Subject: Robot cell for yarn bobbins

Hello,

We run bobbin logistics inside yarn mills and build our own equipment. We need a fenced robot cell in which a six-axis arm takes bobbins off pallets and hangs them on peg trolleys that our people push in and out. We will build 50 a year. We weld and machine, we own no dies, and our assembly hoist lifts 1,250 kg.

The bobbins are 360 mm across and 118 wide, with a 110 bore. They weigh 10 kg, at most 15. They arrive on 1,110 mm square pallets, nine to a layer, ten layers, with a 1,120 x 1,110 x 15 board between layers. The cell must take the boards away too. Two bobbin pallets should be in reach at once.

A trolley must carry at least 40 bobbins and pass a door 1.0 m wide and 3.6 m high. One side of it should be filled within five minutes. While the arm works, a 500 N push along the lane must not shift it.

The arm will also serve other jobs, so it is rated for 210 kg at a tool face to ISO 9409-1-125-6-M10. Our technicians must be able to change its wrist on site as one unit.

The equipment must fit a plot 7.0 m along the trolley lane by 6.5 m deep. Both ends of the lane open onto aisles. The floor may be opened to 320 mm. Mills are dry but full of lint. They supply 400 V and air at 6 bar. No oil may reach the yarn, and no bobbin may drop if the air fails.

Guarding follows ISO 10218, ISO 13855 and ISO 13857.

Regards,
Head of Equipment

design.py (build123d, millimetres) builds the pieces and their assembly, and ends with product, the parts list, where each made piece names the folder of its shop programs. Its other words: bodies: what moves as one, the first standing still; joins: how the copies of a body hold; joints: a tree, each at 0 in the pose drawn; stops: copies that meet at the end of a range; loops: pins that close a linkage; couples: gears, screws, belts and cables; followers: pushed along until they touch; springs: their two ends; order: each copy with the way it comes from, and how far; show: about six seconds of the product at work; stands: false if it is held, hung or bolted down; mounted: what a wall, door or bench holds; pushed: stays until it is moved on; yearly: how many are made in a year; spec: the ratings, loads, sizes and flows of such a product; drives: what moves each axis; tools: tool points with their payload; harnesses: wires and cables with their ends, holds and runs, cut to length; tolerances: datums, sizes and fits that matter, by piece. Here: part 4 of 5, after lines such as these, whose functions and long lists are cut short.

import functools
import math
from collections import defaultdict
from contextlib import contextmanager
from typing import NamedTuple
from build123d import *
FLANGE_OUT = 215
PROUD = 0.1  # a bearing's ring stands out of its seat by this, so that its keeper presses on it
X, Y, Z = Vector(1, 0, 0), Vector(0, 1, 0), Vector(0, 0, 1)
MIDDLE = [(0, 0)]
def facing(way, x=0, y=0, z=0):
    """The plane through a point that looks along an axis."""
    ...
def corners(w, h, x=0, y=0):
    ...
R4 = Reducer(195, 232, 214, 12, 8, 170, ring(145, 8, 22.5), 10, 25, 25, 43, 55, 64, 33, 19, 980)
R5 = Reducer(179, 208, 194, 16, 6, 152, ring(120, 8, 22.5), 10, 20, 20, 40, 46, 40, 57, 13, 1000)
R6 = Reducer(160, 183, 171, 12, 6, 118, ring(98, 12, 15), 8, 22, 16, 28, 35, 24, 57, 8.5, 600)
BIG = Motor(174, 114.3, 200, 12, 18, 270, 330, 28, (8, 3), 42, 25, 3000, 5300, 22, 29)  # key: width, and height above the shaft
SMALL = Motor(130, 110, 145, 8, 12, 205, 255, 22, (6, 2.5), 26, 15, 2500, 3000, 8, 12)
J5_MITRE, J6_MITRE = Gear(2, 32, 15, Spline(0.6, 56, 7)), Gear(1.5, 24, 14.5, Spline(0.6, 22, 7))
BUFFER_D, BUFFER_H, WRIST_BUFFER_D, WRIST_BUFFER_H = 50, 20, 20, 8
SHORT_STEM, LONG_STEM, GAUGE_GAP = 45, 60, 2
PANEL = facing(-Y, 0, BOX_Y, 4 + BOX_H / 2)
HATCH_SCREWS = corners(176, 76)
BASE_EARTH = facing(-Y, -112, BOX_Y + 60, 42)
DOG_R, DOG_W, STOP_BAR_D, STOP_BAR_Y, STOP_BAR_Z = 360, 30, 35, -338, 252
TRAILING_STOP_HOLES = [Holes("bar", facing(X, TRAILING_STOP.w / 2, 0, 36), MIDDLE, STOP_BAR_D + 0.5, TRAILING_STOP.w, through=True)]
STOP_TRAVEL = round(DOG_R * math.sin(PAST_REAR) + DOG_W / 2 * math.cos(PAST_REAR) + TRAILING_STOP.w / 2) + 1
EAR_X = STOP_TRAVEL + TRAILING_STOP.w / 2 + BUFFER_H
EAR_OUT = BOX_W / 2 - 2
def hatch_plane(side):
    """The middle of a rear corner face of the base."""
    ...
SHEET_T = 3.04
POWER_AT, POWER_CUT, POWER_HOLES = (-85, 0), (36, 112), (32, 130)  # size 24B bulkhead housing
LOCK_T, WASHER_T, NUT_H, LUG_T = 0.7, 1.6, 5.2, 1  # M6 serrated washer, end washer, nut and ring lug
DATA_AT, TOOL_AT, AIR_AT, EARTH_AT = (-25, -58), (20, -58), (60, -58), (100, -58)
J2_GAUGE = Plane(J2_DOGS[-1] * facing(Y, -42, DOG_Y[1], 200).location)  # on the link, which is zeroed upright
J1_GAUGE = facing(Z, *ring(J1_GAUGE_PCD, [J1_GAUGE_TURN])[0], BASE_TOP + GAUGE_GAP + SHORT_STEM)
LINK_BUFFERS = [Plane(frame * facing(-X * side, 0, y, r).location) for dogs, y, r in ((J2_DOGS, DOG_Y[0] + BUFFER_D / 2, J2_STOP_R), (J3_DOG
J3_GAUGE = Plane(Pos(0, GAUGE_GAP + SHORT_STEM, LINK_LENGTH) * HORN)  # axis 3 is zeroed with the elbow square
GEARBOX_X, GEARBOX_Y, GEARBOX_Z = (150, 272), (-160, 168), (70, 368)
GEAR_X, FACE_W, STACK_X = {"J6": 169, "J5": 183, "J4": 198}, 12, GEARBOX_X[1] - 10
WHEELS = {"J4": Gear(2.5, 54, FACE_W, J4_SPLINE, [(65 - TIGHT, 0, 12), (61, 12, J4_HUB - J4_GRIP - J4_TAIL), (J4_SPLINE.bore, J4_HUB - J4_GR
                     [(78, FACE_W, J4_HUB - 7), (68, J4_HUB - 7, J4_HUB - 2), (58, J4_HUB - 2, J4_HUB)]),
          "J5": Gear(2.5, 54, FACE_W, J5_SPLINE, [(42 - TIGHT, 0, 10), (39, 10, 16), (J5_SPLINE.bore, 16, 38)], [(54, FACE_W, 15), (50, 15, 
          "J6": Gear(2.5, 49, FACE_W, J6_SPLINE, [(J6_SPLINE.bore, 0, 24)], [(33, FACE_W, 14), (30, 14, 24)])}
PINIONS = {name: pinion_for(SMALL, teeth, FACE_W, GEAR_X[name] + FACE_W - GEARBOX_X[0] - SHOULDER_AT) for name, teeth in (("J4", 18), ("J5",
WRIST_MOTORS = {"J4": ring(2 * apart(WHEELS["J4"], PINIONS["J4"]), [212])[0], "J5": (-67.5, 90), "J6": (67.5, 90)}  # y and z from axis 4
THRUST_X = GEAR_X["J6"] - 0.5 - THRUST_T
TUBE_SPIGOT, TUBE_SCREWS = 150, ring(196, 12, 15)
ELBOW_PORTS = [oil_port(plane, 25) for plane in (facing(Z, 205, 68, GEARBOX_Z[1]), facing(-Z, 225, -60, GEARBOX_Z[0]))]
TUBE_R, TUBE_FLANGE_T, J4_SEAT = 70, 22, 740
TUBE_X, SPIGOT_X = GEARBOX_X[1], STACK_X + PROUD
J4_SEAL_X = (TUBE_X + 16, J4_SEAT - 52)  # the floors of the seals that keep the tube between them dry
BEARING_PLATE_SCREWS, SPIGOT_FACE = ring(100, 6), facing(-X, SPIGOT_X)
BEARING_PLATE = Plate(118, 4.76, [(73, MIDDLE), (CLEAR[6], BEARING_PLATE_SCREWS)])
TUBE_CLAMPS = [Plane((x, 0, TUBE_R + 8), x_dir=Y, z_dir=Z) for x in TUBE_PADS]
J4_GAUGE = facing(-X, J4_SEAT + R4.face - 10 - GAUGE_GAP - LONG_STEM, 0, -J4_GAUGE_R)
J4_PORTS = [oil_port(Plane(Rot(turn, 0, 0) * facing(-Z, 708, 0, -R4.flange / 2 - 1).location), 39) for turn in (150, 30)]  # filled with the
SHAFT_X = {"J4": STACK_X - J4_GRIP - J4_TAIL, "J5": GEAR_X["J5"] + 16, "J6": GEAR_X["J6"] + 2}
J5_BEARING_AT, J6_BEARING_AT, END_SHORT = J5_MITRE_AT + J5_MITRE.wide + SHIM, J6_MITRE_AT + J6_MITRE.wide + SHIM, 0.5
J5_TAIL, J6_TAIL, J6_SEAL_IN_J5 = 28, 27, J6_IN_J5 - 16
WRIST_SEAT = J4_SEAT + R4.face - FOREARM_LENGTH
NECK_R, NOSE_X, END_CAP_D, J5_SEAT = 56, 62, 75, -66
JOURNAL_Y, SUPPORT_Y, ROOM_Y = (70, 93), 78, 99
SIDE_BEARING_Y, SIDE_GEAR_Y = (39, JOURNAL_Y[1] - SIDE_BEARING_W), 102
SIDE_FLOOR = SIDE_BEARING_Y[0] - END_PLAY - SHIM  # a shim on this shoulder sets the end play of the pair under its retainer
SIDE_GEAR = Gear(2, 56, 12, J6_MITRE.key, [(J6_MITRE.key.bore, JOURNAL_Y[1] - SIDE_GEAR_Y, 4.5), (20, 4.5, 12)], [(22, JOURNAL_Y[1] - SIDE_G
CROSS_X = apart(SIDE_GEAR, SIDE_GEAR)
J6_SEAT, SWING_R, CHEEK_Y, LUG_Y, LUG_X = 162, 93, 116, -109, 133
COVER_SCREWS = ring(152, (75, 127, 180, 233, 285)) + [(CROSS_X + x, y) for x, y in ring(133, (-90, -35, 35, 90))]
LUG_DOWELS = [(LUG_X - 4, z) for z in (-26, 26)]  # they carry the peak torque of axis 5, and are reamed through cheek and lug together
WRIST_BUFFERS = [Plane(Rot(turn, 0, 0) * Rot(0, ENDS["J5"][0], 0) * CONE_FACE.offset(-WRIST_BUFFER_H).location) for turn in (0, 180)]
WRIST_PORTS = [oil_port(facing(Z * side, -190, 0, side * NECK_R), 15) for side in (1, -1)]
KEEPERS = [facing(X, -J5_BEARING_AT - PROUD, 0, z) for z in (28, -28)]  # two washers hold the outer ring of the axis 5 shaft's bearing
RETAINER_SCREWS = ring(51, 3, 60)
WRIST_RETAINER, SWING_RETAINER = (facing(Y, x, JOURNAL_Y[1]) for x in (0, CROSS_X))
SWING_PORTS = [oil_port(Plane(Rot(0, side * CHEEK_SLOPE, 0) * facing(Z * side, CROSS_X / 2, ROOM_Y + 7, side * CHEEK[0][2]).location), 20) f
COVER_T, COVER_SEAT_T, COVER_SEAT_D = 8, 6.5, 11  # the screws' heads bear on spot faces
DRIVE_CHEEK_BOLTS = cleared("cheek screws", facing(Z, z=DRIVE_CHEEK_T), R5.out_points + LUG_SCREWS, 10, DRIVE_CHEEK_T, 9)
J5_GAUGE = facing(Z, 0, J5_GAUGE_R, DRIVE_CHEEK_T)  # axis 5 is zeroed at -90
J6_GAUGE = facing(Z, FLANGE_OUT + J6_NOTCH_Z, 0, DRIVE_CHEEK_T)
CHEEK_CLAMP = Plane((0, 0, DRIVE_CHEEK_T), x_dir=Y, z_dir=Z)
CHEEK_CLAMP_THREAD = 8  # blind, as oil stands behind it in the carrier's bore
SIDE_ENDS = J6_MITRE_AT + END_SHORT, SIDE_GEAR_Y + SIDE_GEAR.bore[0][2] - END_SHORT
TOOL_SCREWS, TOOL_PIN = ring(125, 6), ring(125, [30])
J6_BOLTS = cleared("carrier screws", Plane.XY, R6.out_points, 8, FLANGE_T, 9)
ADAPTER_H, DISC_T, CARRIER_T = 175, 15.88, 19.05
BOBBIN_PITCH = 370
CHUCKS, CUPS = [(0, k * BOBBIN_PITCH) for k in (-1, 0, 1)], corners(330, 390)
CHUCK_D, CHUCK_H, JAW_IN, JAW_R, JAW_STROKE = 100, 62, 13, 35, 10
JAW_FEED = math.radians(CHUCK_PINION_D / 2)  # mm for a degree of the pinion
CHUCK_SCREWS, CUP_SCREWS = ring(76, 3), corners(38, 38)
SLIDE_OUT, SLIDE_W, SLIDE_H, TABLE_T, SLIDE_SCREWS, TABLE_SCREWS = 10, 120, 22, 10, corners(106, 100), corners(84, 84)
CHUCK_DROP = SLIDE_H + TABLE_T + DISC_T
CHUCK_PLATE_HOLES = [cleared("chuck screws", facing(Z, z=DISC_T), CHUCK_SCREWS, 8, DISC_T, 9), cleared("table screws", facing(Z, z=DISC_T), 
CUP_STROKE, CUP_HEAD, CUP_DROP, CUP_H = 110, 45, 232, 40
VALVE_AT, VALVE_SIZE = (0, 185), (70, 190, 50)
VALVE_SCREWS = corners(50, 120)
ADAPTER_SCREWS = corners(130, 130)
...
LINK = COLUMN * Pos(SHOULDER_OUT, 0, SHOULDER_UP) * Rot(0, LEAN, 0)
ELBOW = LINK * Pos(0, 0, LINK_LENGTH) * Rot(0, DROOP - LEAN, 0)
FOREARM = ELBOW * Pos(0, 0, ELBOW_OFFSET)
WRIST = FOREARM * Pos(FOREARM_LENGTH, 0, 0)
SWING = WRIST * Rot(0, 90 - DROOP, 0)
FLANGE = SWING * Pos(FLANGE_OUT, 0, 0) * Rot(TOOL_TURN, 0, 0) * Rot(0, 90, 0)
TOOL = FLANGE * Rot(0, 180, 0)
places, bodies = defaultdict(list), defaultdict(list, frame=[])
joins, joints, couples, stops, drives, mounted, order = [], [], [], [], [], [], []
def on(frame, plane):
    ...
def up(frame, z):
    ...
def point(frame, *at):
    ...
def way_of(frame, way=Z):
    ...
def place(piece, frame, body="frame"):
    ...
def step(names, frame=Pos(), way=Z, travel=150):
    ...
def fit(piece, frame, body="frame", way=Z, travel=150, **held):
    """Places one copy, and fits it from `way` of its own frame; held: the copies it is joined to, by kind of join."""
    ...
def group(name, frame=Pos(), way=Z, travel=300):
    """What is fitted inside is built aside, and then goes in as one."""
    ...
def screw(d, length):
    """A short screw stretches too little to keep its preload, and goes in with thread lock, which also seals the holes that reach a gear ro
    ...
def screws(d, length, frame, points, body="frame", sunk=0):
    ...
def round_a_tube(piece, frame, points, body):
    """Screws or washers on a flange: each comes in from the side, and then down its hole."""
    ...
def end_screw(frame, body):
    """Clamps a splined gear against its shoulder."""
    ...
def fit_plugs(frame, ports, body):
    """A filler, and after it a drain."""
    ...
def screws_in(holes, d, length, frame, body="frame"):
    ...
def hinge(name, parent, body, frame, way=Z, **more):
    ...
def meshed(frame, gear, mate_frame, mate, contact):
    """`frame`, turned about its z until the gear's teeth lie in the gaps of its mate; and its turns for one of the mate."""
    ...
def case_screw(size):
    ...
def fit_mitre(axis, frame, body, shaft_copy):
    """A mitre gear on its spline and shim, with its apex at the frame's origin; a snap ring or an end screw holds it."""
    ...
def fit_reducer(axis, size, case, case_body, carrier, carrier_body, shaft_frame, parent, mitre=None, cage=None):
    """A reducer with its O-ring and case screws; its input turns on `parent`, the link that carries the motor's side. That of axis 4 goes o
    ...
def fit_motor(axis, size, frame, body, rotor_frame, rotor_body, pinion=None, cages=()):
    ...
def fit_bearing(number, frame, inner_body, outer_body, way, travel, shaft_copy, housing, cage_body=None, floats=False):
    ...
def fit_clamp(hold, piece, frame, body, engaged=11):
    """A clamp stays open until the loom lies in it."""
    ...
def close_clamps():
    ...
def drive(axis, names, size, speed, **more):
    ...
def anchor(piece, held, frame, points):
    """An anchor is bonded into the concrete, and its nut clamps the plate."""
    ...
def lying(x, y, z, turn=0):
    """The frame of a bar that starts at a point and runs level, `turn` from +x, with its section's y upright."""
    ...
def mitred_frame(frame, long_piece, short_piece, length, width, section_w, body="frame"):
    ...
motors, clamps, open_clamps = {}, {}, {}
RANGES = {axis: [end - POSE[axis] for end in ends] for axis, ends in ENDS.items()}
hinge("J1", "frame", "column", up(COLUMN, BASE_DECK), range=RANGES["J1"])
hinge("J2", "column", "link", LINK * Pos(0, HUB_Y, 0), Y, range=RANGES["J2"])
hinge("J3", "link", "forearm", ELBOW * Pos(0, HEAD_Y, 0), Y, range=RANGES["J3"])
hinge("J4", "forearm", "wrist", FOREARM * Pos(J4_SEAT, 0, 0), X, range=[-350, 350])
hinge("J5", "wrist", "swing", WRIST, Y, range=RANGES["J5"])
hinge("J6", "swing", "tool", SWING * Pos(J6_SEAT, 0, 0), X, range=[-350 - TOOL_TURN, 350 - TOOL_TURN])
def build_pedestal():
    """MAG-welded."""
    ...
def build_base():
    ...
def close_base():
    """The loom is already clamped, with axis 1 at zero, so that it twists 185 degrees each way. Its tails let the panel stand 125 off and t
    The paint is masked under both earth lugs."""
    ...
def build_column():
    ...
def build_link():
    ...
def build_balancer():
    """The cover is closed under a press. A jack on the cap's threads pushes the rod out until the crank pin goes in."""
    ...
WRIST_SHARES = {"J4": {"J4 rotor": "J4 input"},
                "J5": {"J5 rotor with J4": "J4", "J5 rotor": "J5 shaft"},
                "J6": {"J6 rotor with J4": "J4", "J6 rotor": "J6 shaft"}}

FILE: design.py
def build_forearm():
    axis = on(FOREARM, facing(X))
    fit("Thrust washer", up(axis, THRUST_X), "forearm", glue="Elbow housing-1")
    with group("forearm", axis):
        tube = fit("Forearm tube", FOREARM, "forearm")
        for x, way in zip(J4_SEAL_X, (-Z, Z)):
            fit("J4 shaft seal", on(axis, facing(way, z=x)), "forearm", press=tube)
        with group("J4 shaft", axis, -Z, 600):
            copy = fit("J4 shaft", up(axis, SHAFT_X["J4"]), "J4 input")
            fit_bearing("6010", up(axis, STACK_X), "J4 input", "forearm", -Z, 120, copy, tube)
        keeper = on(FOREARM, facing(-X, STACK_X))
        fit("Bearing plate", keeper, "forearm")
        screws(6, 20, up(keeper, BEARING_PLATE.thick), BEARING_PLATE_SCREWS, "forearm")
        wheels = {"J4": fit("J4 wheel", up(axis, GEAR_X["J4"]), "J4 input", -Z, press=copy)}
        # Each inner wheel lies flat on the anvil while its bearing is pressed on by the inner ring. The wheel that takes the outer ring is warmed to 110 C, so no force passes the balls.
        for name, number, outer, outer_body in (("J5", "3810", "J4", "J4 input"), ("J6", "3806", "J5", "J5 shaft")):
            with group(f"{name} wheel", axis, -Z, 80):
                wheels[name] = fit(f"{name} wheel", up(axis, GEAR_X[name]), f"{name} shaft")
                fit_bearing(number, up(axis, GEAR_X[outer]), f"{name} shaft", outer_body, Z, 40, wheels[name], wheels[outer])
    flange = up(axis, TUBE_X + TUBE_FLANGE_T)
    round_a_tube("Hardened washer M10", flange, TUBE_SCREWS, "forearm")
    round_a_tube(screw(10, 40), up(flange, 2), TUBE_SCREWS, "forearm")
    for name, size, speed, more in (("J4", R4, 179, {}), ("J5", R5, 172, {"with": "J4"}), ("J6", R6, 219, {"with": "J4"})):
        y, z = WRIST_MOTORS[name]
        seat = on(FOREARM, facing(-X, GEARBOX_X[0], y, z))
        rotor, ratio = meshed(seat, PINIONS[name], axis, WHEELS[name], point(FOREARM, 0, y / 2, z / 2))
        shares = WRIST_SHARES[name]
        names = fit_motor(name, SMALL, seat * Rot(0, 0, 0 if name == "J6" else 90), "forearm", rotor, f"{name} rotor", PINIONS[name], list(shares)[:-1])
        for parent, (share, source) in zip(["forearm", *shares], shares.items()):
            hinge(share, parent, share, rotor)
            couples.append({"follows": share, "drive": source, "ratio": ratio, "between": [names[2], wheels[name]]})
        drive(name, names, size, speed, **more)
    fit_plugs(ELBOW, ELBOW_PORTS, "forearm")
    fit_plugs(FOREARM, J4_PORTS, "forearm")
    for hold, plane in zip(("forearm rear", "forearm front"), TUBE_CLAMPS):
        fit_clamp(hold, "Tool loom clamp", on(FOREARM, plane), "forearm")


def fit_side_shaft(body, frame, parent, housing, cages=None):
    """A side shaft with its two bearings and its mitre gear, as a cartridge."""
    with group(body, frame, Z, 130):
        copy = fit("Side shaft", frame, body)
        for y, way in zip(SIDE_BEARING_Y, (-Z, Z)):
            fit_bearing("6302", up(frame, y), body, parent, way, 60, copy, housing, cages)
        fit("Bearing shim", up(frame, SIDE_FLOOR), parent, -Z)
        fit("Side spacer", frame, body, -Z)
        mitre = fit_mitre("J6", frame, body, copy)
    if cages:
        hinge(cages, parent, cages, up(frame, SIDE_BEARING_Y[1]))
    hinge(body, cages or parent, body, up(frame, SIDE_BEARING_Y[1]))
    return copy, mitre


def build_wrist():
    """The wrist is built on the bench, with its two long shafts and the reducer of axis 4. It plugs into three splines, and comes off by twelve screws."""
    seat = on(FOREARM, facing(X, J4_SEAT))
    with group("wrist", WRIST, X, 600):
        build_wrist_gears()
        fit_reducer("J4", R4, seat, "forearm", seat, "wrist", seat, "forearm")
        screws_in(J4_BOLTS, 10, 90, seat, "wrist")
        fit_plugs(WRIST, WRIST_PORTS, "wrist")
        fit_plugs(SWING, SWING_PORTS, "swing")
    round_a_tube(screw(*case_screw(R4)), up(seat, R4.thick), R4.points, "forearm")


def build_wrist_gears():
    body = fit("Wrist body", WRIST, "wrist")
    axis, rearward = on(WRIST, facing(X)), on(WRIST, facing(-X))
    tails = {name: on(FOREARM, facing(X, x)) for name, x in SHAFT_X.items()}
    with group("J5 shaft", axis, Z, 1050):
        tube = fit("J5 shaft", tails["J5"], "J5 shaft")
        fit("J6 shaft seal", up(tails["J5"], J6_SEAL_IN_J5), "J5 shaft", press=tube)
        fit_bearing("3807", up(rearward, J5_BEARING_AT), "J5 shaft", "wrist", -Z, 60, tube, body)
    for plane in KEEPERS:
        fit("Wide washer M4", up(on(WRIST, plane), PROUD), "wrist")
        screws(4, 10, up(on(WRIST, plane), PROUD + 1), MIDDLE, "wrist", 120)
    with group("J6 shaft", axis, Z, 1050):
        rod = fit("J6 shaft", tails["J6"], "J6 shaft")
        fit_bearing("3902", up(rearward, J6_BEARING_AT), "J6 shaft", "J5 shaft", -Z, 60, rod, tube)
    fit("Snap ring SB28", up(axis, -J6_BEARING_AT), "J5 shaft", snap=tube)
    drivers = {name: fit_mitre(name, rearward, f"{name} shaft", copy) for name, copy in (("J5", tube), ("J6", rod))}
    fit("End cap", up(axis, NOSE_X - 10), "wrist", press=body)
    fit("J5 shaft seal", up(rearward, -WRIST_SEAT - 8), "wrist", Z, 650, press=body)

    r5, r6 = (gear.module * gear.teeth / 2 for gear in (J5_MITRE, J6_MITRE))
    stub, ratio = meshed(on(WRIST, facing(-Y)), J5_MITRE, rearward, J5_MITRE, point(WRIST, -r5, -r5, 0))
    fit_reducer("J5", R5, on(WRIST, facing(-Y, y=J5_SEAT)), "wrist", on(SWING, facing(-Y, y=J5_SEAT)), "swing", up(stub, -J5_SEAT), "wrist", mitre=stub)
    hinge("J5 shaft", "wrist", "J5 shaft", up(axis, -J5_BEARING_AT - 5))
    couples.append({"follows": "J5 shaft", "drive": "J5 input", "ratio": -ratio, "between": [drivers["J5"], "J5 mitre gear-2"]})

    middle, first = meshed(on(WRIST, facing(Y)), J6_MITRE, rearward, J6_MITRE, point(WRIST, -r6, r6, 0))
    cross, second = meshed(on(SWING, facing(Y, CROSS_X)), SIDE_GEAR, middle, SIDE_GEAR, point(SWING, CROSS_X / 2, 0, 0))
    stub, third = meshed(on(SWING, facing(X, CROSS_X)), J6_MITRE, cross, J6_MITRE, point(SWING, CROSS_X + r6, r6, 0))
    middle_shaft, middle_mitre = fit_side_shaft("J6 middle shaft", middle, "wrist", body)
    housing = fit("Swing housing", SWING, "swing", Y, 250)
    fit("Journal seal", on(SWING, facing(Y, y=JOURNAL_Y[0] + 0.5)), "swing", press=housing)
    fit_bearing("6912", on(SWING, facing(Y, y=SUPPORT_Y)), "wrist", "swing", Z, 80, body, housing, floats=True)
    cross_shaft, cross_mitre = fit_side_shaft("J6 cross shaft", cross, "swing", housing, "J6 cross shaft with J5")
    for frame, holder in ((on(WRIST, WRIST_RETAINER), "wrist"), (on(SWING, SWING_RETAINER), "swing")):
        fit("Bearing retainer", frame, holder)
        screws(4, 10, up(frame, SHEET_T), RETAINER_SCREWS, holder)
    gears = []
    for name, frame in (("J6 middle shaft", middle), ("J6 cross shaft", cross)):
        gears.append(fit("Side gear", up(frame, SIDE_GEAR_Y), name))
        end_screw(up(frame, SIDE_ENDS[1] + END_SHORT), name)
    cover = on(SWING, facing(Y, y=CHEEK_Y))
    fit("Wrist cover", cover, "swing")
    screws(5, 16, up(cover, COVER_SEAT_T), COVER_SCREWS, "swing")
    side = on(SWING, facing(-Y, y=LUG_Y))
    fit("Drive cheek", side, "swing")
    screws_in(DRIVE_CHEEK_BOLTS, 10, 25, side, "swing")
    for x, y in LUG_DOWELS:
        fit("Cheek dowel", side * Pos(x, y), "swing", travel=50, press=[housing, "Drive cheek-1"])
    fit_clamp("wrist", "Tool loom clamp", on(side, CHEEK_CLAMP), "swing", CHEEK_CLAMP_THREAD - 2)
    fit_reducer("J6", R6, on(SWING, facing(X, J6_SEAT)), "swing", up(FLANGE, J6_SEAT - FLANGE_OUT), "tool", up(stub, J6_SEAT - CROSS_X), "swing", mitre=stub, cage="J6 input with J5")
    hinge("J6 shaft", "wrist", "J6 shaft", up(axis, -J6_BEARING_AT - 5))
    couples.extend([{"follows": "J6 cross shaft", "drive": "J6 input", "ratio": third, "between": [cross_mitre, "J6 mitre gear-4"]},
                    {"follows": "J6 middle shaft", "drive": "J6 cross shaft", "ratio": second, "between": gears},
                    {"follows": "J6 cross shaft with J5", "drive": "J5", "ratio": -second, "between": gears[::-1]},
                    {"follows": "J6 input with J5", "drive": "J6 cross shaft with J5", "ratio": third, "between": ["J6 mitre gear-4", cross_mitre]},
                    {"follows": "J6 shaft", "drive": "J6 middle shaft", "ratio": -first, "between": [drivers["J6"], middle_mitre]}])
    fit("Tool flange", FLANGE, "tool")
    screws_in(J6_BOLTS, 8, 25, FLANGE, "tool")


CARRIER = up(TOOL, -ADAPTER_H - CARRIER_T)


def build_gripper():
    foot_frame = up(TOOL, -ADAPTER_H)
    with group("adapter", FLANGE, Z, 60):
        foot = fit("Adapter foot", foot_frame, "tool")
        neck = fit("Adapter neck", up(foot_frame, DISC_T), "tool", weld=foot)
        for turn in (0, 180):
            fit("Adapter rib", foot_frame * Rot(0, 0, turn) * lying(-ADAPTER_RIB.thick / 2, ADAPTER_NECK.w / 2, DISC_T), "tool", X, weld=[foot, neck])
        lug = on(TOOL * Rot(0, 0, 90), facing(-Y, -ADAPTER_NECK.w / 2 - LUG_OUT, ADAPTER_LUG.thick / 2, -48))
        fit("Adapter lug", lug, "tool", -X, weld=neck)
        disc = fit("Adapter disc", FLANGE * Rot(0, 0, 60) * Rot(180, 0, 0), "tool", weld=neck)
        fit("Tool diamond pin", on(FLANGE, Plane((*TOOL_PIN[0], 0), x_dir=TOOL_PIN[0], z_dir=-Z)), "tool", press=disc)
    screws(10, 30, up(FLANGE, 16), TOOL_SCREWS, "tool", ADAPTER_H)
    fit_clamp("flange", "Tool loom clamp", up(lug, ADAPTER_LUG.thick), "tool")
    top = up(CARRIER, CARRIER_T)
    with group("gripper", FLANGE, Z, 100):
        fit("Carrier plate", CARRIER, "tool")
        for n, (x, y) in enumerate(CHUCKS, 1):
            chuck, holder = CARRIER * Pos(x, y, -CHUCK_DROP), f"spread {n}" if y else "tool"
            jaws = {f"jaw {n}{letter}": chuck * Rot(0, 0, 60 + 120 * k) for k, letter in enumerate("abc")}
            pinion = f"chuck {n} pinion"
            names = [place("Chuck body", chuck, holder), place("Chuck pinion", chuck, pinion), *(place("Chuck slide", frame, jaw) for jaw, frame in jaws.items())]
            if y:
                bed = CARRIER * Pos(x, y) * Rot(0, 0, 180 * (y < 0))
                unit = step([place("Slide body", bed, "tool"), place("Slide table", bed, holder)], bed, -Z)
                screws(6, 25, bed * Pos(0, SLIDE_OUT, CARRIER_T - 7), SLIDE_SCREWS, "tool")
                joints.append({"name": holder, "type": "slide", "on": "tool", "moves": holder, "at": point(bed, 0, 0, -13), "axis": way_of(bed, Y), "range": [0, SPREAD]})
                drives.append({"joint": holder, "by": unit, "rated": 220, "peak": 220, "speed": 200})
                with group(f"chuck {n}", chuck, -Z, 60):
                    step(names)
                    fit("Chuck plate", chuck, holder)
                    screws_in(CHUCK_PLATE_HOLES[0], 8, 20, chuck, holder)
                screws(6, 25, chuck * Rot(180, 0, 0), TABLE_SCREWS, holder)
            else:
                fit("Chuck spacer", CARRIER, holder, -Z)
                step(names, chuck, -Z)
                screws_in(CARRIER_HOLES[1], 8, 70, CARRIER, holder)
            hinge(pinion, holder, pinion, up(chuck, -CHUCK_H / 2))
            for (jaw, frame), slide in zip(jaws.items(), names[2:]):
                finger = on(frame, facing(-Z, JAW_R, 0, -CHUCK_H - 8))
                core = fit("Jaw finger", finger, jaw)
                screws_in(JAW_FINGER_HOLES[0], 8, 80, finger, jaw)
                fit("Finger sleeve", up(finger, FINGER_LENGTH - SLEEVE_LENGTH), jaw, glue=core)
                joints.append({"name": jaw, "type": "slide", "on": holder, "moves": jaw, "at": point(frame, JAW_R, 0, -CHUCK_H), "axis": way_of(frame, X), "range": [0, JAW_STROKE]})
                if slide == names[2]:
                    drives.append({"joint": jaw, "by": names[:2], "rated": 700, "peak": 700, "speed": 100})
                    couples.append({"follows": pinion, "drive": jaw, "ratio": 1 / JAW_FEED, "between": [names[1], slide], "unit": True})
                else:
                    couples.append({"follows": jaw, "drive": pinion, "ratio": JAW_FEED, "between": [slide, names[1]], "unit": True})
        for n, (x, y) in enumerate(CUPS, 1):
            frame, cup = CARRIER * Pos(x, y), f"cup {n}"
            names = step([place("Cup cylinder", frame, "tool"), place("Cup rod", frame, cup)], frame, -Z, 220)
            screws(5, 25, top * Pos(x, y, -6), CUP_SCREWS, "tool")
            fit("Suction cup", up(frame, -CUP_DROP), cup, -Z)
            joints.append({"name": cup, "type": "slide", "on": "tool", "moves": cup, "at": point(frame), "axis": way_of(frame), "range": [0, CUP_STROKE]})
            drives.append({"joint": cup, "by": names, "rated": 220, "peak": 220, "speed": 300})
        fit("Valve island", CARRIER * Pos(*VALVE_AT), "tool", -Z)
        screws(5, 25, top * Pos(*VALVE_AT, -6), VALVE_SCREWS, "tool")
        fit_clamp("gripper", "Tool loom clamp", CARRIER * Pos(*TOOL_CLAMP_AT) * Rot(0, 0, 90) * Rot(180, 0, 0), "tool")
    screws(12, 35, up(foot_frame, DISC_T), ADAPTER_SCREWS, "tool")


def fit_stops():
    middle = BASE * Pos(0, STOP_BAR_Y, STOP_BAR_Z)
    ears = [on(middle, facing(X * side)) for side in (-1, 1)]
    rings = [fit("Ring buffer", up(ear, EAR_X - BUFFER_H), way=-X, glue="Base-1") for ear in ears]
    slider = fit("Trailing stop", up(middle, -TRAILING_STOP_HOLES[0].plane.origin.Z), "trailing stop", -Y)
    rod = fit("Stop bar", ears[1], travel=350)
    for ear in ears:
        fit("Snap ring SW35", up(ear, EAR_OUT), travel=30, snap=rod)
    joints.append({"name": "trailing stop", "type": "slide", "on": "frame", "moves": "trailing stop", "at": point(middle), "axis": way_of(middle, X), "range": [-STOP_TRAVEL, STOP_TRAVEL]})
    stops.extend({"joint": "trailing stop", "at": at, "between": [slider, name]} for at, name in zip(joints[-1]["range"], rings))
    buffers = [fit("Buffer", on(LINK, plane), "link", travel=25) for plane in LINK_BUFFERS] + [fit("Wrist buffer", on(WRIST, plane), "wrist", travel=20) for plane in WRIST_BUFFERS]
    meets = [(axis, at, other) for axis, other in (("J2", "Column-1"), ("J3", "Elbow housing-1"), ("J5", "Swing housing-1")) for at in RANGES[axis]]
    stops.extend({"joint": axis, "at": at, "between": [name, other]} for name, (axis, at, other) in zip(buffers, meets))


def finish_arm():
    close_clamps()
    close_base()
    fit_stops()
    side = on(SWING, facing(-Y, y=LUG_Y))
    for kind, frame, plane, body in (("Short", COLUMN, J1_GAUGE, "column"), ("Long", LINK, J2_GAUGE, "link"), ("Short", LINK, J3_GAUGE, "link"),
                                     ("Long", FOREARM, J4_GAUGE, "forearm"), ("Long", side, J5_GAUGE, "swing"), ("Short", side, J6_GAUGE, "swing")):
        fit(f"{kind} gauge cartridge", on(frame, plane), body, travel=LONG_STEM + 5)
    for side in (1, -1):
        frame = on(BASE, hatch_plane(side))
        fit("Hatch", frame, travel=40)
        screws(5, 10, up(frame, SHEET_T), HATCH_SCREWS)


def station(n):
    return FLOOR * Pos(TROLLEY_X + (n - 2) * TROLLEY_PITCH, TRACK_Y)


def dock(n):
    return station(n) * Pos(DOCK_X, DOCK_Y, RAIL_FOOT)


STATIONS = (1, 2, 3)

def build_track():
    """MAG-welded, and lowered into its pit."""
    middle = FLOOR * Pos(TRACK_X, TRACK_Y)
    under, lines = RAIL_FOOT - SLEEPER.h, (-GAUGE / 2, 0, GAUGE / 2)
    with group("track", travel=400):
        rails = step([place("Track rail" if y else "Middle rail", middle * lying(-TRACK_L / 2, y, RAIL_FOOT + TRACK_RAIL.h / 2)) for y in lines])
        sleepers = []
        for k in range(SLEEPERS):
            x = (TRACK_L - 70) * (k / (SLEEPERS - 1) - 0.5)
            sleepers.append(fit("Sleeper", middle * lying(x, -TRACK_W / 2, under + SLEEPER.h / 2, 90), way=-Y, weld=rails))
            for y in (-440, 440):
                leg = fit("Track leg", middle * Pos(x, y, under - TRACK_LEG.length), way=-Z, weld=sleepers[-1])
                fit("Leg plate", middle * Pos(x, y, under - TRACK_LEG.length - LEG_PLATE.thick), way=-Z, weld=leg)
        strips = [fit("Running strip", middle * lying(-TRACK_L / 2, y, -RUNNING_STRIP.h / 2), way=Y, weld=rail) for y, rail in zip(lines, rails)]
        for turn, piece, end in ((0, "Rear guide", -1), (180, "Side guide", 0)):
            half = middle * Rot(0, 0, turn)
            for y in (-85, 85):
                fit("Track lug", on(half, facing(-Y, (TRACK_L - 70 + SLEEPER.w) / 2, y + TRACK_LUG.thick / 2, RAIL_FOOT)), way=X, weld=sleepers[end])
            for name, y, rail in ((piece, GUIDE_Y, rails[end]), ("Track guide", MIDDLE_RAIL.w / 2, rails[1])):
                guide = fit(name, half * lying(-TRACK_GUIDE.length / 2, y, RAIL_FOOT), way=Y, weld=[rail, *sleepers[1:-1]])
                for side in (1, -1):
                    corner = half * lying(side * TRACK_GUIDE.length / 2, y + TRACK_GUIDE.wall, RAIL_FOOT, 90 - side * (90 - ENTRY_FLARE))
                    fit("Guide entry", corner * Pos(-side * GUIDE_ENTRY.w / 2, GUIDE_ENTRY.h / 2), way=Y, weld=[guide, sleepers[end if side > 0 else -1 - end]])
            for n in STATIONS:
                if turn:
                    fit("Plain tread", half * Pos((n - 2) * PLAIN_TREAD_PITCH, DOCK_Y, RAIL_FOOT), weld=[guide, rails[end]])
                else:
                    fit("Dock frame", up(dock(n), -DOCK_PLATE_T), way=-Z, weld=[guide, rails[end]])
                    fit("Tread" if n > 1 else "Short tread", dock(n), weld=[guide, rails[end]])
        step([place("Levelling foot", Pos(leg.position.X, leg.position.Y)) for leg in places["Track leg"]], way=-Z)
    # A spring shoots the pin; the controller draws it only while the arm is clear of the trolleys, and lets it go when the sensor sees the next fork
    # A trolley counts as docked only while the pin is fully out and the sensor sees the fork's land; both are true only in the V.
    for n in STATIONS:
        sensor = dock(n) * Pos(*SENSOR_AT)
        with group(f"dock unit {n}"):
            fit("Dock plate", dock(n))
            names = step([place("Dock cylinder", dock(n)), place("Dock pin", dock(n), f"dock {n}")], way=-Z)
            screws_in(DOCK_PLATE_HOLES[0], 8, 25, dock(n))
            fit("Trolley sensor", up(sensor, FORK_LAND_Z - SENSOR_GAP - RAIL_FOOT))
            for side in (facing(Z, z=DOCK_PLATE_T), facing(-Z)):
                fit("Sensor nut", on(sensor, side))
        screws_in(DOCK_PLATE_HOLES[1], 10, 25, dock(n))
        joints.append({"name": f"dock {n}", "type": "slide", "on": "frame", "moves": f"dock {n}", "at": point(dock(n)), "axis": [0, 0, -1], "range": [0, DOCK_STROKE]})
        drives.append({"joint": f"dock {n}", "by": names, "rated": 300, "peak": 300, "speed": 300})
    for row in APRON_Y:  # bonded to the floor
        mounted.extend(fit(piece, FLOOR * Pos(*apron_at(row, side))) for side, piece in enumerate((f"{row} left apron", "Apron", f"{row} right apron"), -1))
    joins.extend([apron, "Rear guide-1", "weld"] for apron in mounted[-3:])
    return strips


def build_trolley(n, strips):
    """MAG-welded in one jig, and painted before the castors are screwed on; returns each peg with its frame, by face, column and row."""
    middle, body, pegs = station(n), f"trolley {n}", {}
    level = FRAME_Z + TUBE_W / 2
    # The trolleys are pushed through by hand from left to right. Off the track one turns on its middle wheels, and docks by its other fork for the second face.
    with group(body):
        sides = mitred_frame(up(middle, level), "Deck side", "Deck end", DECK_L, DECK_W, TUBE_W, body)
        bearers = [fit("Deck bearer", middle * lying(k * DOCK_X, -DECK_BEARER.length / 2, level, 90), body, Y, weld=sides[::2]) for k in (-1, 0, 1)]
        spines = [fit("Deck spine", middle * lying(DECK_BEARER.w / 2 + (k - 1) * DOCK_X, 0, level), body, Y, weld=bearers[k:k + 2]) for k in (0, 1)]
        for x, y in corners(DOCK_X, (DECK_W - TUBE_W) / 2):
            fit("Ballast plate", middle * Pos(x, y, level - BALLAST_PLATE.thick / 2), body, weld=[bearers[1], bearers[2 * (x > 0)]])
        for (x, y), side in zip(corners(DECK_L - 90, DECK_W - 90), (0, 0, 2, 2)):
            fit("Guide block", middle * Pos(x, y, FRAME_Z - GUIDE_BLOCK.length), body, -Z, weld=sides[side])
        forks, decks, ends = [], [], []
        for turn, side, end, bearer in ((0, sides[0], sides[3], bearers[2]), (180, sides[2], sides[1], bearers[0])):
            half = middle * Rot(0, 0, turn)
            forks.append(fit("Dock fork", on(half, facing(-Y, DOCK_X, DOCK_Y + DOCK_FORK.thick / 2, FRAME_Z)), body, -Y, weld=bearer))
            decks.append(fit("Deck sheet", half * Pos(0, SEAM_GAP / 2 + DECK_SHEET.outline[0][1], DECK_Z - SHEET_T), body, weld=[side, bearers[1], *spines]))
            ends.append(fit("End sheet", half * Pos(DECK_SEAM + SEAM_GAP / 2 + END_SHEET.outline[0][0], 0, DECK_Z - SHEET_T), body, weld=[*sides[::2], end, bearer]))
        for x, y in CORNER_PLATES:
            fit("Corner plate", middle * Pos(x, y, DECK_Z), body, weld=ends[x < 0])
        for y in (-BUMPER_Y, BUMPER_Y):
            fit("Bumper pad", on(middle, facing(X, DECK_L / 2, y, BUMPER_Z)), body, weld=sides[3])
        columns = [(k - (PEG_COLUMNS - 1) / 2) * COLUMN_PITCH for k in range(PEG_COLUMNS)]
        uprights = [fit("Upright", middle * Pos(x, 0, DECK_Z), body, weld=decks if abs(x) < DECK_SEAM else ends[x < 0]) for x in columns]
        for turn, deck, upright in zip((0, 180), ends, uprights[::-3]):
            fit("Foot plate", middle * Rot(0, 0, turn) * Pos(columns[-1] + TUBE_W / 2 + FOOT_PLATE.outline[0][0], 0, DECK_Z), body, X, weld=[deck, upright])
        top = fit("Top rail", middle * lying(-TOP_RAIL.length / 2, 0, TROLLEY_H - TUBE_W / 2), body, Y, weld=uprights)
        for face, turn in (("rear", 0), ("front", 180)):
            for column, (x, upright) in enumerate(zip(columns, uprights)):
                for row in range(PEG_ROWS):
                    root = middle * Pos(x, 0, FIRST_ROW + row * ROW_PITCH) * Rot(0, 0, turn) * Pos(0, TUBE_W / 2)
                    pegs[face, column, row] = place("Peg", root * lying(-PEG.thick / 2, 0, 0), body), root
                    joins.append([pegs[face, column, row][0], upright, "weld"])
            step([name for key, (name, _) in pegs.items() if key[0] == face], Rot(0, 0, turn), Y)
        for x, y in corners(2 * HOOP_X, 2 * HOOP_Y):
            fit("Half hoop", middle * Pos(x, y, DECK_Z) * Rot(0, 0, -math.copysign(90, y)), body, -X, weld=[ends[x < 0], top])
        castors = ((columns[0], 0, 0, 1), (0, -GAUGE / 2, 1, 0), (0, GAUGE / 2, 1, 2), (columns[-1], 0, 2, 1))  # place, bearer and running strip
        for x, y, bearer, _ in castors:
            fit("Castor pad", middle * Pos(x, y, CASTOR_H), body, -Z, weld=[bearers[bearer], sides[2 * (y < 0)]] if y else bearers[bearer])
        run = len(STATIONS) * TROLLEY_PITCH
        joints.append({"name": body, "type": "slide", "on": "frame", "moves": body, "at": point(middle), "axis": [1, 0, 0], "range": [0, run], "comes_out": True, "lifts_off": True,
                       "holds_by": [f"Dock pin-{n}", forks[0]], "after": {**{f"dock {k}": DOCK_STROKE for k in STATIONS[n - 1:]}, **{f"trolley {k}": run for k in STATIONS[n:][::-1]}}})
        for k, (x, y, _, line) in enumerate(castors, 1):
            head, axle = middle * Pos(x, y, CASTOR_H), middle * Pos(x - TRAIL * (not y), y, WHEEL_D / 2)
            holder, wheel = body if y else f"{body} swivel {k}", f"{body} wheel {k}"
            if y:
                names = [place("Castor fork", axle, body), place("Castor wheel", axle, wheel)]
            else:
                names = [place("Swivel plate", head, body), place("Swivel fork", head, holder), place("Swivel wheel", axle, wheel)]
                hinge(holder, body, holder, up(head, -13), after={**next(joint["after"] for joint in joints if joint["name"] == body), body: run})
            step(names, way=-Z)
            screws(10, 16, on(head, facing(-Z, z=-CASTOR_TOP_T)), CASTOR_SCREWS, body, CASTOR_H)
            hinge(wheel, holder, wheel, axle, Y)
            couples.append({"follows": wheel, "drive": body, "between": [names[-1], strips[line]], "friction": True})
    return pegs


REAR_CORNERS = [(x, FENCE_BACK) for x in (-FENCE_X, BACK_RIGHT)]
LONE_POSTS, FRONT_MIDDLE = [(x, LONE_POST_Y) for x in (-FENCE_X, FENCE_X)], (0, FENCE_FRONT)
REAR_MIDDLE, DOCK_POST = ((BACK_RIGHT - k * BAYS["Bay"], FENCE_BACK) for k in (2, 3))
# Whoever goes in presses a stop and takes its key. The buttons on the rear corners release the docks; the front one, with the whole cell in view, resets.
# It does so only while the scanners see the floor clear, and within 30 s of a round past the three inner buttons, which look along both pallet aisles and behind the trolleys.
BUTTON_POSTS, SCANNER_POSTS = [*REAR_CORNERS, FRONT_MIDDLE, *LONE_POSTS, DOCK_POST], [*LONE_POSTS, FRONT_MIDDLE, REAR_MIDDLE]
POST_TURNS = {LONE_POSTS[0]: 0, LONE_POSTS[1]: 180, FRONT_MIDDLE: -90, DOCK_POST: -90, REAR_MIDDLE: 90}
GRID_POSTS = {"Light grid sender": [(x, FENCE_FRONT + BAYS["Return"]) for x in (-FENCE_X, FENCE_X)], "Light grid receiver": [(x, y - BAYS["Return"]) for x, y in REAR_CORNERS]}
posts = {}


def post_frame(x, y, z=0):
    """A post's grid or stop box is on its +x, and its scanner on its -x."""
    return FLOOR * Pos(x, y, z) * Rot(0, 0, POST_TURNS.get((x, y), 180 * (x < 0)))


def rivet_nuts(post, frame, points):
    joins.extend([nut, post, "crimp"] for nut in step([place("Rivet nut", frame * Pos(x, y)) for x, y in points], frame, Z, 20))


def build_fence():
    bay = BAYS["Bay"]
    lines = [[(-FENCE_X, FENCE_FRONT + BAYS["Return"]), *((k * bay, FENCE_FRONT) for k in range(-2, 3)), (FENCE_X, FENCE_FRONT + BAYS["Return"])],
             [(-FENCE_X, FENCE_BACK - BAYS["Return"]), (-FENCE_X, FENCE_BACK), *((BACK_RIGHT - k * bay, FENCE_BACK) for k in (3, 2, 1, 0)), (BACK_RIGHT, FENCE_BACK - BAYS["Return"])],
             *([(x, WING_Y), (x, WING_Y + BAYS["Wing"])] for x in (-FENCE_X, FENCE_X)), *([spot] for spot in LONE_POSTS)]
    lines = [[Vector(x, y) for x, y in line] for line in lines]
    for spot in (spot for line in lines for spot in line):
        ground = FLOOR * Pos(spot)
        foot = fit("Post foot", ground)
        mounted.append(foot)
        at = spot.X, spot.Y
        post = posts[at] = fit("Scanner post" if at in SCANNER_POSTS else "Button post" if at in BUTTON_POSTS else "Fence post", post_frame(*at, POST_Z), weld=foot)
        fit("Post cap", up(ground, POST_Z + FENCE_POST.length), press=post)
        anchor("Post anchor", foot, up(ground, POST_Z), POST_FOOT.holes[0][1])
    for n, (a, b) in enumerate((pair for line in lines for pair in zip(line, line[1:])), 1):
        kind = min(BAYS, key=lambda name: abs(BAYS[name] - (b - a).length))
        frame, half = FLOOR * Plane((a + b) / 2 + Z * FENCE_GAP, x_dir=b - a, z_dir=Z).location, RAILS[kind].length / 2
        ends = [frame * Rot(0, 0, turn) * Pos(-half - FRAME_W / 2, 0) for turn in (0, 180)]
        for end, spot in zip(ends, (a, b)):  # the rivet nuts are drawn without their bulge
            rivet_nuts(posts[spot.X, spot.Y], on(end, facing(X, -FRAME_W / 2)), STILE_SCREWS.points)
        with group(f"fence panel {n}", travel=1700):
            stiles = step([place("Stile", end) for end in ends])
            rails = step([place(f"{kind} rail", frame * lying(-half, 0, z)) for z in (FRAME_W / 2, STILE.length / 2, STILE.length - FRAME_W / 2)], frame, Y)
            joins.extend([rail, stile, "weld"] for rail in rails for stile in stiles)
            fit(f"{kind} mesh", on(frame, facing(Y, 0, FRAME_W / 2, STILE.length / 2)), weld=stiles + rails)
        for end in ends:
            screws_in(STILE_SCREWS, 6, 16, end)
    for turn, (piece, spots) in zip((0, 180), GRID_POSTS.items()):
        for spot in spots:
            face = on(post_frame(*spot), facing(X, POST_W / 2))
            rivet_nuts(posts[spot], face, GRID_SCREWS)
            step([place(piece, Pos(up(face, GRID_W / 2).position) * Rot(0, 0, turn))], face)
            screws(6, 50, up(face, GRID_W), GRID_SCREWS)
    for spot in BUTTON_POSTS:
        face = on(post_frame(*spot, STOP_BOX_Z), facing(X, POST_W / 2))
        rivet_nuts(posts[spot], face, STOP_BOX_SCREWS)
        step([place("Stop box", face), place("Stop button", face)], face)
        step([place("Screw M6x16, nylon patch", face * Pos(x, y, 4)) for x, y in STOP_BOX_SCREWS], face)  # thread lock would crack the box
    for spot in SCANNER_POSTS:
        face = on(post_frame(*spot, SCANNER_Z) * Rot(0, 0, 180), facing(X, POST_W / 2))
        rivet_nuts(posts[spot], face, SCANNER_SCREWS)
        fit("Scanner", face)
        screws(6, 16, up(face, 4), SCANNER_SCREWS, sunk=SCANNER[2] + 10)


def lay(piece, frames, supports, body="frame"):
    """Work that only rests: each copy on the copies listed for it."""
    names = step([place(piece, frame, body) for frame in frames], frames[0], Z, 200)
    joins.extend([name, other, "rests"] for name, others in zip(names, supports) for other in others)
    return names


def load_pallets():
    grid = [(i * BOBBIN_PITCH, j * BOBBIN_PITCH) for i in (-1, 0, 1) for j in (-1, 0, 1)]
    for side in (-1, 1):
        stand = FLOOR * Pos(side * PALLET_X, BOBBIN_PALLET_Y)
        for turn, along in ((0, side * 350), (180, -side * 350), (90 * side, 280), (90 * side, -280)):
            stop = stand * Rot(0, 0, turn) * lying(along - PALLET_STOP.length / 2, PALLET_W / 2 + 4, 0)
            mounted.append(fit("Pallet stop", stop, way=Y))
            anchor("Stop anchor", mounted[-1], on(stop, PALLET_STOP_HOLES[0].plane), PALLET_STOP_HOLES[0].points)
        with group("left stack" if side < 0 else "right stack", stand, X * side, 2200):
            under = [fit("Pallet", stand)]
            for layer in range(LAYERS):
                z = PALLET_H + layer * (BOBBIN_H + SEPARATOR_T)
                bobbins = lay("Bobbin", [stand * Pos(x, y, z) for x, y in grid], [under] * len(grid))
                if side < 0 or layer < LAYERS - 1:
                    under = lay("Separator", [up(stand, z + BOBBIN_H)], [bobbins[::2]])
        stand = FLOOR * Pos(side * PALLET_X, SHEET_PALLET_Y)
        under = [fit("Pallet", stand)]
        for layer in range(SPARE_SHEETS):
            under = lay("Separator", [up(stand, PALLET_H + layer * SEPARATOR_T)], [under])
    mounted.extend(name for name in bodies["frame"] if name.startswith("Pallet-"))  # they only stand on the floor


def hang_bobbins(n, pegs):
    drop = math.sqrt(CORE_D ** 2 - PEG.thick ** 2) / 2
    lay("Bobbin", [on(root * Rot(PEG_RISE, 0, 0), facing(Y, 0, 55, -drop)) for _, root in pegs], [[name] for name, _ in pegs], f"trolley {n}")


build_pedestal()
build_base()
build_column()
build_link()
build_balancer()
build_forearm()
build_wrist()
build_gripper()
finish_arm()
running_strips = build_track()
trolley_pegs = [build_trolley(n, running_strips) for n in STATIONS]
build_fence()
load_pallets()
hang_bobbins(2, [peg for (face, column, row), peg in trolley_pegs[1].items() if face == "front" and column < 3 and row >= 3])
for full_face in ("front", "rear"):
    hang_bobbins(3, [peg for (face, _, _), peg in trolley_pegs[2].items() if face == full_face])


# ---------------------------------------------------------------- wiring
# The cabinet holds the fuses and the stop circuit, which takes the power off all six amplifiers and lets the brakes fall in.
# Its safety-rated space limit (ISO 10218-1, PL d) slows the arm near the bounds of SPACE_LIMIT, so that arm, gripper and load come to rest inside them, stopping distance included.
# 400 V from one amplifier for each motor, and 24 V for each brake (1 A): power socket -> sheathed, screened torsion cables -> motor. The screens end on the connectors' shells.
# Axes 1 to 3 take 22 A (55 A for a second) on single-core cables of 10 mm2, which bear the twist of axis 1; axes 4 to 6 take 8 A (20 A) on 4 x 1.5 mm2.
# A closed polyurethane sleeve covers them from the base's clamp to each motor, where the plug's gland seals on it. The socket's leading earth contact goes to the panel and the base.
# 24 V, 0.3 A and RS-485: data socket -> resolver board; the board reads each motor's resolver and thermistor through a cable that is screened at both ends.
# 24 V, 1.8 A from the stop circuit, through the floor: four scanners, two light grids and six stop boxes, each with two channels, and the pin and trolley sensors of the three docks.
# 24 V, 0.4 A and IO-Link: tool socket -> valve island -> a position sensor in each chuck, slide and cup cylinder. 6 bar: air union -> valve island -> chucks, slides, cup cylinders and, from its ejector, the cups.
PANEL_FRAME = on(BASE, PANEL)


def panel_end(socket, by, at, **more):
    return {"on": "Connector panel-1", "drawn": socket, "by": by, "at": point(PANEL_FRAME, *at, -14), "out": way_of(PANEL_FRAME, -Z), **more}


def fitting(copy, frame, at, out):
    return {"on": copy, "by": "fitting", "at": point(frame, *at), "out": way_of(frame, out)}


def breakout(frame, at, along):
    return {"at": point(frame, *at), "along": way_of(frame, along)}


VALVE = CARRIER * Pos(*VALVE_AT)
loom_ends = {
    "power": panel_end("Power socket-1", "heavy-duty 46", POWER_AT, amps=40, mm2=10, fitted_in_place=True),
    "earth": {"on": "Earth nut-1", "by": "ring M6", "at": point(PANEL_FRAME, *EARTH_AT, -LOCK_T - NUT_H), "out": way_of(PANEL_FRAME, Y), "row": way_of(PANEL_FRAME, -Z)},
    "base earth": {"on": "Base-1", "by": "ring M6", "at": point(on(BASE, BASE_EARTH)), "out": [0, 0, 1], "row": way_of(on(BASE, BASE_EARTH))},
    "tool": panel_end("Tool socket-1", "M12 4", TOOL_AT, fitted_in_place=True),
    "air": fitting("Air union-1", PANEL_FRAME, (*AIR_AT, -14), -Z),
    "valves": {"on": "Valve island-1", "by": "M12 4", "at": point(VALVE, -VALVE_SIZE[0] / 2, -80, -20), "out": way_of(VALVE, -X)},
    "valve air": fitting("Valve island-1", VALVE, (-VALVE_SIZE[0] / 2, -55, -22), -X),
}
loom_cables = [{"kind": "4x0.34 screened torsion robot cable", "d": 5, "from": "tool", "to": "valves", "cores": [["TOOL_24V", "1", "1", "brown", 0.4], ["TOOL_DI", "2", "2", "white", 0.01], ["TOOL_0V", "3", "3", "blue", 0.4], ["IO_LINK", "4", "4", "black", 0.05]]},
               {"kind": "PU hose 8x5.5", "d": 8, "from": "air", "to": "valve air"}]
loom_wires = [["PE", f"power.{pin}", f"{lug}.1", "10 mm2 green-yellow flex 600 V", 0] for pin, lug in ((37, "earth"), (38, "base earth"))]
for n, (axis_name, (stator, seat_frame, motor)) in enumerate(motors.items()):
    power_mouth, resolver_mouth = socket_places(motor)
    loom_ends[f"{axis_name} power"] = {"on": stator, "by": "M40 6" if motor is BIG else "M23 6", "at": point(seat_frame, *power_mouth), "out": way_of(seat_frame), "keyed": f"cut to length and marked {axis_name}"}
    loom_ends[f"{axis_name} resolver"] = {"on": stator, "by": "M17 9", "at": point(seat_frame, *resolver_mouth), "out": way_of(seat_frame), "keyed": f"cut to length and marked {axis_name}"}
    loom_ends[f"{axis_name} board"] = {"board": "Resolver board-1", "ref": f"J{n + 2}", "keyed": f"marked {axis_name}"}
    phases = [[f"{axis_name}_{net}", str(6 * n + pin), str(pin), colour, motor.amps] for net, pin, colour in (("U", 1, "brown"), ("V", 2, "black"), ("W", 6, "grey"))]
    brake = [[f"{axis_name}_BRAKE_{net}", str(6 * n + pin), str(pin), colour, 1] for net, pin, colour in (("24V", 4, "red"), ("0V", 5, "blue"))]
    if motor is BIG:
        feeds = [("1x10", 8.4, [phase]) for phase in phases]
        loom_wires.append(["PE", f"power.{6 * n + 3}", f"{axis_name} power.3", "10 mm2 green-yellow flex 600 V", 0])
    else:
        feeds = [("4x1.5", 8.5, [*phases, ["PE", str(6 * n + 3), "3", "green-yellow", 0]])]
    loom_cables += [{"kind": f"{size} screened torsion robot cable 600 V", "d": across, "from": "power", "to": f"{axis_name} power", "cores": cores} for size, across, cores in (*feeds, ("2x0.5", 5.5, brake))]
    loom_cables.append(
        {"kind": "9x0.14 screened twisted-pair torsion robot cable", "d": 6, "from": f"{axis_name} board", "to": f"{axis_name} resolver",
         "cores": [[net, str(pin), str(pin), colour, 0.02] for pin, (net, colour) in enumerate(
             (("EXC", "white"), ("GND", "brown"), (f"SIN{n + 1}", "green"), ("VMID", "yellow"), (f"COS{n + 1}", "grey"), ("VMID", "pink"), (f"HOT{n + 1}", "blue"), ("GND", "red"), ("SCREEN", "black")), 1)]})

loom_holds = {**clamps, "column fork": breakout(COLUMN, (150, -250, 915), X), "elbow fork": breakout(ELBOW, (-204, -40, -40), -Y)}
TAILS = {"J1": (340, 275, 320), "J2": (335, 350, 320), "J3": (330, 410, 305), "J4": (330, 320, 300), "J5": (335, 450, 415), "J6": (340, 340, 360)}  # to the board, and the motor's power and resolver sockets
loom_runs = [
    {"via": ["power", 335, "base"], "cover": "ties"}, ["tool", 320, "base"], ["air", 325, "base"], ["power", 235, "earth"], ["power", 260, "base earth"],
    *([f"{axis_name} board", tails[0], "base"] for axis_name, tails in TAILS.items()),
    {"via": ["base", 950, point(BASE, 0, -50, 105), point(BASE, 0, 0, 300), "mast", 440, point(COLUMN, 0, -110, 960), "column fork"], "cover": "sleeve"},
    {"via": ["column fork", 400, point(COLUMN, 350, -200, 912), "tower", 620, point(LINK, 0, 130, 330), "link low", 110, "link high", 820, point(ELBOW, -150, 170, -260), "elbow", 65, "elbow fork"], "cover": "sleeve"},
    *({"via": ["column fork" if axis_name in ("J1", "J2") else "elbow fork", tail, f"{axis_name} {kind}"], "cover": cover}
      for axis_name, tails in TAILS.items() for tail, kind, cover in zip(tails[1:], ("power", "resolver"), ("sleeve", "braid"))),
    {"via": ["elbow fork", 990, point(ELBOW, -60, -250, 90), point(ELBOW, 270, -210, 300), "forearm rear", 222, "forearm front", 1120, point(WRIST, -330, -120, 330), point(WRIST, -170, -260, 300),
             "wrist", 900, point(TOOL, -60, -400, 150), "flange", 440, point(CARRIER, -90, -110, 60), point(CARRIER, -200, -20, 30), "gripper"], "cover": "braid"},
    ["gripper", 135, "valves"], ["gripper", 180, "valve air"],
]
DATA_WIRES = (("+24V", "red", 0.3), ("GND", "black", 0.3), ("RS485_A", "white", 0.03), ("RS485_B", "green", 0.03))
harnesses = [
    {"name": "Arm loom", "after": "@gripper", "ends": loom_ends, "holds": loom_holds, "runs": loom_runs, "cables": loom_cables, "wires": loom_wires},
    {"name": "Data", "after": "Resolver board-1", "ends": {"socket": panel_end("Data socket-1", "M23 6", DATA_AT), "board": {"board": "Resolver board-1", "ref": "J1"}},
     "runs": [{"via": ["socket", 160, "board"], "cover": "twisted"}], "wires": [[net, f"socket.{pin}", f"board.{pin}", f"AWG24 {colour}", load] for pin, (net, colour, load) in enumerate(DATA_WIRES, 1)]},
]


def hoses(name, lines, runs, pads={}):
    """Hoses and sensor leads under the carrier plate. lines: each one's port (side, y, z) on the valve island, and its far end; pads: where they are stuck down."""
    ends, cables = {}, []
    for line, ((side, y, z), far) in lines.items():
        port = fitting("Valve island-1", VALVE, (side * VALVE_SIZE[0] / 2, y, z), X * side)
        cable = {"kind": "PU hose 4x2.5", "d": 4}
        if "sensor" in line:
            port, far = {**port, "by": "M5 3", "keyed": f"marked {line}"}, {**far, "by": "lead"}
            signal = line.upper().replace(" ", "_")
            cable = {"kind": "3x0.14 robot cable", "d": 3.5, "cores": [["SENSOR_24V", "1", "1", "brown", 0.02], ["SENSOR_0V", "3", "3", "blue", 0.02], [signal, "2", "2", "black", 0.01]]}
        ends.update({f"{line} port": port, line: far})
        cables.append({**cable, "from": f"{line} port", "to": line})
    holds = {pad: {"by": "tape", "on": "Carrier plate-1", **breakout(CARRIER, (x, y, -8), along)} for pad, (x, y, along) in pads.items()}
    harnesses.append({"name": name, "after": "Valve island-1", "ends": ends, "runs": runs, "holds": holds, "cables": cables})


def hose(name, port, length, far):
    hoses(name, {name: (port, far)}, [[f"{name} port", length, name]])


def cup_port(n, way, z):
    return fitting(f"Cup cylinder-{n}", CARRIER * Pos(*CUPS[n - 1], z), way * 25, way)


def chuck_port(n, way=X, z=-22):
    return fitting(f"Chuck body-{n}", CARRIER * Pos(*CHUCKS[n - 1], z - CHUCK_DROP), way * CHUCK_D / 2, way)


def slide_port(side, way, out):
    return fitting(f"Slide body-{1 + (side > 0)}", CARRIER * Pos(0, side * out, -SLIDE_H / 2), way * SLIDE_W / 2, way)


for cup_number, hand in ((1, 1), (2, -1)):
    hose(f"Cup {cup_number} air", (hand, 25, -9), 110, cup_port(cup_number, -X * hand, -12))
    hose(f"Cup {cup_number} vacuum", (hand, 25, -23), 110, cup_port(cup_number, -X * hand, -32))
    hose(f"Cup {cup_number} sensor", (hand, 55, -10), 135, cup_port(cup_number, Y, -10))
hose("Slide 3 out", (1, 88, -8), 100, slide_port(1, X, 335))
hose("Slide 3 in", (-1, 88, -8), 100, slide_port(1, -X, 335))
hose("Slide 3 sensor", (-1, 70, -8), 130, slide_port(1, -X, 355))
hose("Chuck 3 sensor", (-1, 80, -22), 215, chuck_port(3, -X))
hose("Chuck 2 sensor", (1, -68, -23), 190, chuck_port(2, X, -38))
hose("Chuck 3 air", (1, 80, -22), 215, chuck_port(3))
hose("Chuck 2 air", (1, -85, -23), 160, chuck_port(2))
hoses("Far hoses", {"chuck 1": ((1, -52, -9), chuck_port(1)), "air 3": ((1, -36, -9), cup_port(3, X, -12)), "vacuum 3": ((1, -36, -23), cup_port(3, X, -32)),
                    "air 4": ((1, -20, -9), cup_port(4, Y, -12)), "vacuum 4": ((1, -20, -23), cup_port(4, Y, -32)), "chuck 1 sensor": ((1, -52, -23), chuck_port(1, X, -38)),
                    "cup 3 sensor": ((1, -4, -9), cup_port(3, X, -22)), "cup 4 sensor": ((1, -4, -23), cup_port(4, Y, -22)),
                    "slide 1 out": ((1, 10, -9), slide_port(-1, X, 335)), "slide 1 in": ((1, 10, -23), slide_port(-1, X, 350)), "slide 1 sensor": ((1, -68, -9), slide_port(-1, X, 365))},
      [["chuck 1 port", 145, "a", 101, "b", 170, "c", 255, "chuck 1"], ["b", 265, "d"], ["chuck 1 sensor port", 124, "a"], ["c", 262, "chuck 1 sensor"],
       ["slide 1 out port", 200, "a"], ["slide 1 in port", 200, "a"], ["slide 1 sensor port", 112, "a"], ["c", 150, "slide 1 out"], ["c", 165, "slide 1 in"], ["c", 180, "slide 1 sensor"],
       ["cup 3 sensor port", 168, "a"], ["cup 4 sensor port", 168, "a"], ["d", 108, "cup 3 sensor"], ["b", 135, "cup 4 sensor"],
       *(run for line in ("air", "vacuum") for run in ([f"{line} 3 port", 160, "a"], [f"{line} 4 port", 172, "a"], ["d", 108, f"{line} 3"], ["b", 135, f"{line} 4"]))],
      {"a": (130, 50, -Y), "b": (130, -50, -Y), "c": (105, -215, -Y), "d": (-38, -195, -X)})


def field_lead(name, copy, by, frame, far, lengths, nets=(), clips=(), amps=0.1, **more):
    """A lead or hose from a unit's socket at `frame` to `far`, where it goes on to the cabinet. clips: (copy, frame) of each stick-on clip."""
    ends = {"unit": {"on": copy, "by": by, "at": point(frame), "out": way_of(frame), "keyed": f"marked {name}"}, "cabinet": {"by": "open", "at": point(far), "out": way_of(far, -Z)}}
    cores = [[net, str(pin), str(pin), colour, amps] for pin, (net, colour) in enumerate(zip(nets, ("brown", "white", "blue", "black", "grey", "pink")), 1) if net]
    cable = {"kind": f"{len(nets)}x0.34 cable", "d": 5.5, "cores": cores} if nets else {"kind": "PU hose 6x4", "d": 6}
    holds = {f"clip {k}": {"by": "glue", "on": post, **breakout(at, (0, 0, 0), Z)} for k, (post, at) in enumerate(clips, 1)}
    run = ["unit", *(word for leg in zip(lengths, [*holds, "cabinet"]) for word in leg)]
    harnesses.append({"name": name, "ends": ends, "holds": holds, "runs": [run], "cables": [{**cable, "from": "unit", "to": "cabinet"}], **more})


for n in (1, 2):
    for grid, outputs in (("Light grid sender", ("", "")), ("Light grid receiver", (f"GRID{n}_A", f"GRID{n}_B"))):
        field_lead(f"{grid} {n}", f"{grid}-{n}", "M12 4", on(places[grid][n - 1], facing(-Z, z=GRID_Z[0])), on(post_frame(*GRID_POSTS[grid][n - 1]), facing(X, 200, 0, 5)), [275],
                   ("SAFE_24V", outputs[0], "SAFE_0V", outputs[1]))
for n, spot in enumerate(BUTTON_POSTS, 1):
    field_lead(f"Stop box {n}", f"Stop box-{n}", "M12 8", on(places["Stop box"][n - 1], facing(-Y, 22, -STOP_BOX[1] / 2, 9)), on(post_frame(*spot), facing(-Z, 110, 15, 3)), [130, 202, 202, 202, 202, 210],
               [f"{contact}{n}_{side}" for contact in ("STOP_A", "STOP_B", "BUTTON") for side in ("IN", "OUT")], [(posts[spot], post_frame(*spot, z) * Pos(POST_W / 2 + 3, 15)) for z in range(980, 179, -200)])
for n, scanner in enumerate(places["Scanner"], 1):
    field_lead(f"Scanner {n}", f"Scanner-{n}", "M12 8", on(scanner, facing(X, SCANNER[0] / 2, -42, 85)), on(scanner, facing(-Y, 135, 3 - SCANNER_Z, 85)), [100],
               ("SAFE_24V", f"FIELD{n}_A", "SAFE_0V", f"FIELD{n}_B", f"CLEAR{n}_A", f"CLEAR{n}_B"), amps=0.3)
DOCK_LEAD = 650  # enough to lift a dock's plate out with its leads on
for n in STATIONS:
    air, pin = (on(dock(n), facing(Y, 0, DOCK_BODY / 2, z)) for z in (-60, -110))
    field_lead(f"Dock {n} air", f"Dock cylinder-{n}", "fitting", air, up(air, 300), [DOCK_LEAD], after="@track")
    field_lead(f"Dock {n} sensor", f"Dock cylinder-{n}", "M12 4", pin, up(pin, 300), [DOCK_LEAD], ("SAFE_24V", f"DOCK{n}_DRAWN", "SAFE_0V", f"DOCK{n}_SHOT"), after="@track")
    field_lead(f"Trolley {n} sensor", f"Trolley sensor-{n}", "M12 4", on(places["Trolley sensor"][n - 1], facing(-Z, z=-SENSOR_LONG)), on(dock(n), facing(Y, SENSOR_AT[0], 330, -160)), [DOCK_LEAD],
               ("SAFE_24V", "", "SAFE_0V", f"DOCK{n}_FORK"), after="@track")

# ---------------------------------------------------------------- materials, finishes and what is bought
IRON, CAST_AL, BAR_AL, STEEL, GEAR_STEEL, SHAFT_STEEL = "ductile iron", "aluminium A356", "aluminium 6061-T6", "mild steel S235", "case-hardening steel 16MnCr5", "alloy steel 42CrMo4"
WEAR_STEEL = "wear steel 450 HB"
ORANGE, BLACK, SKY, OLIVE, GREY, NAVY = "#e8861c paint", "#26262a paint", "#5aa6d2 paint", "#4e5044 paint", "#505054 paint", "#23236e paint"
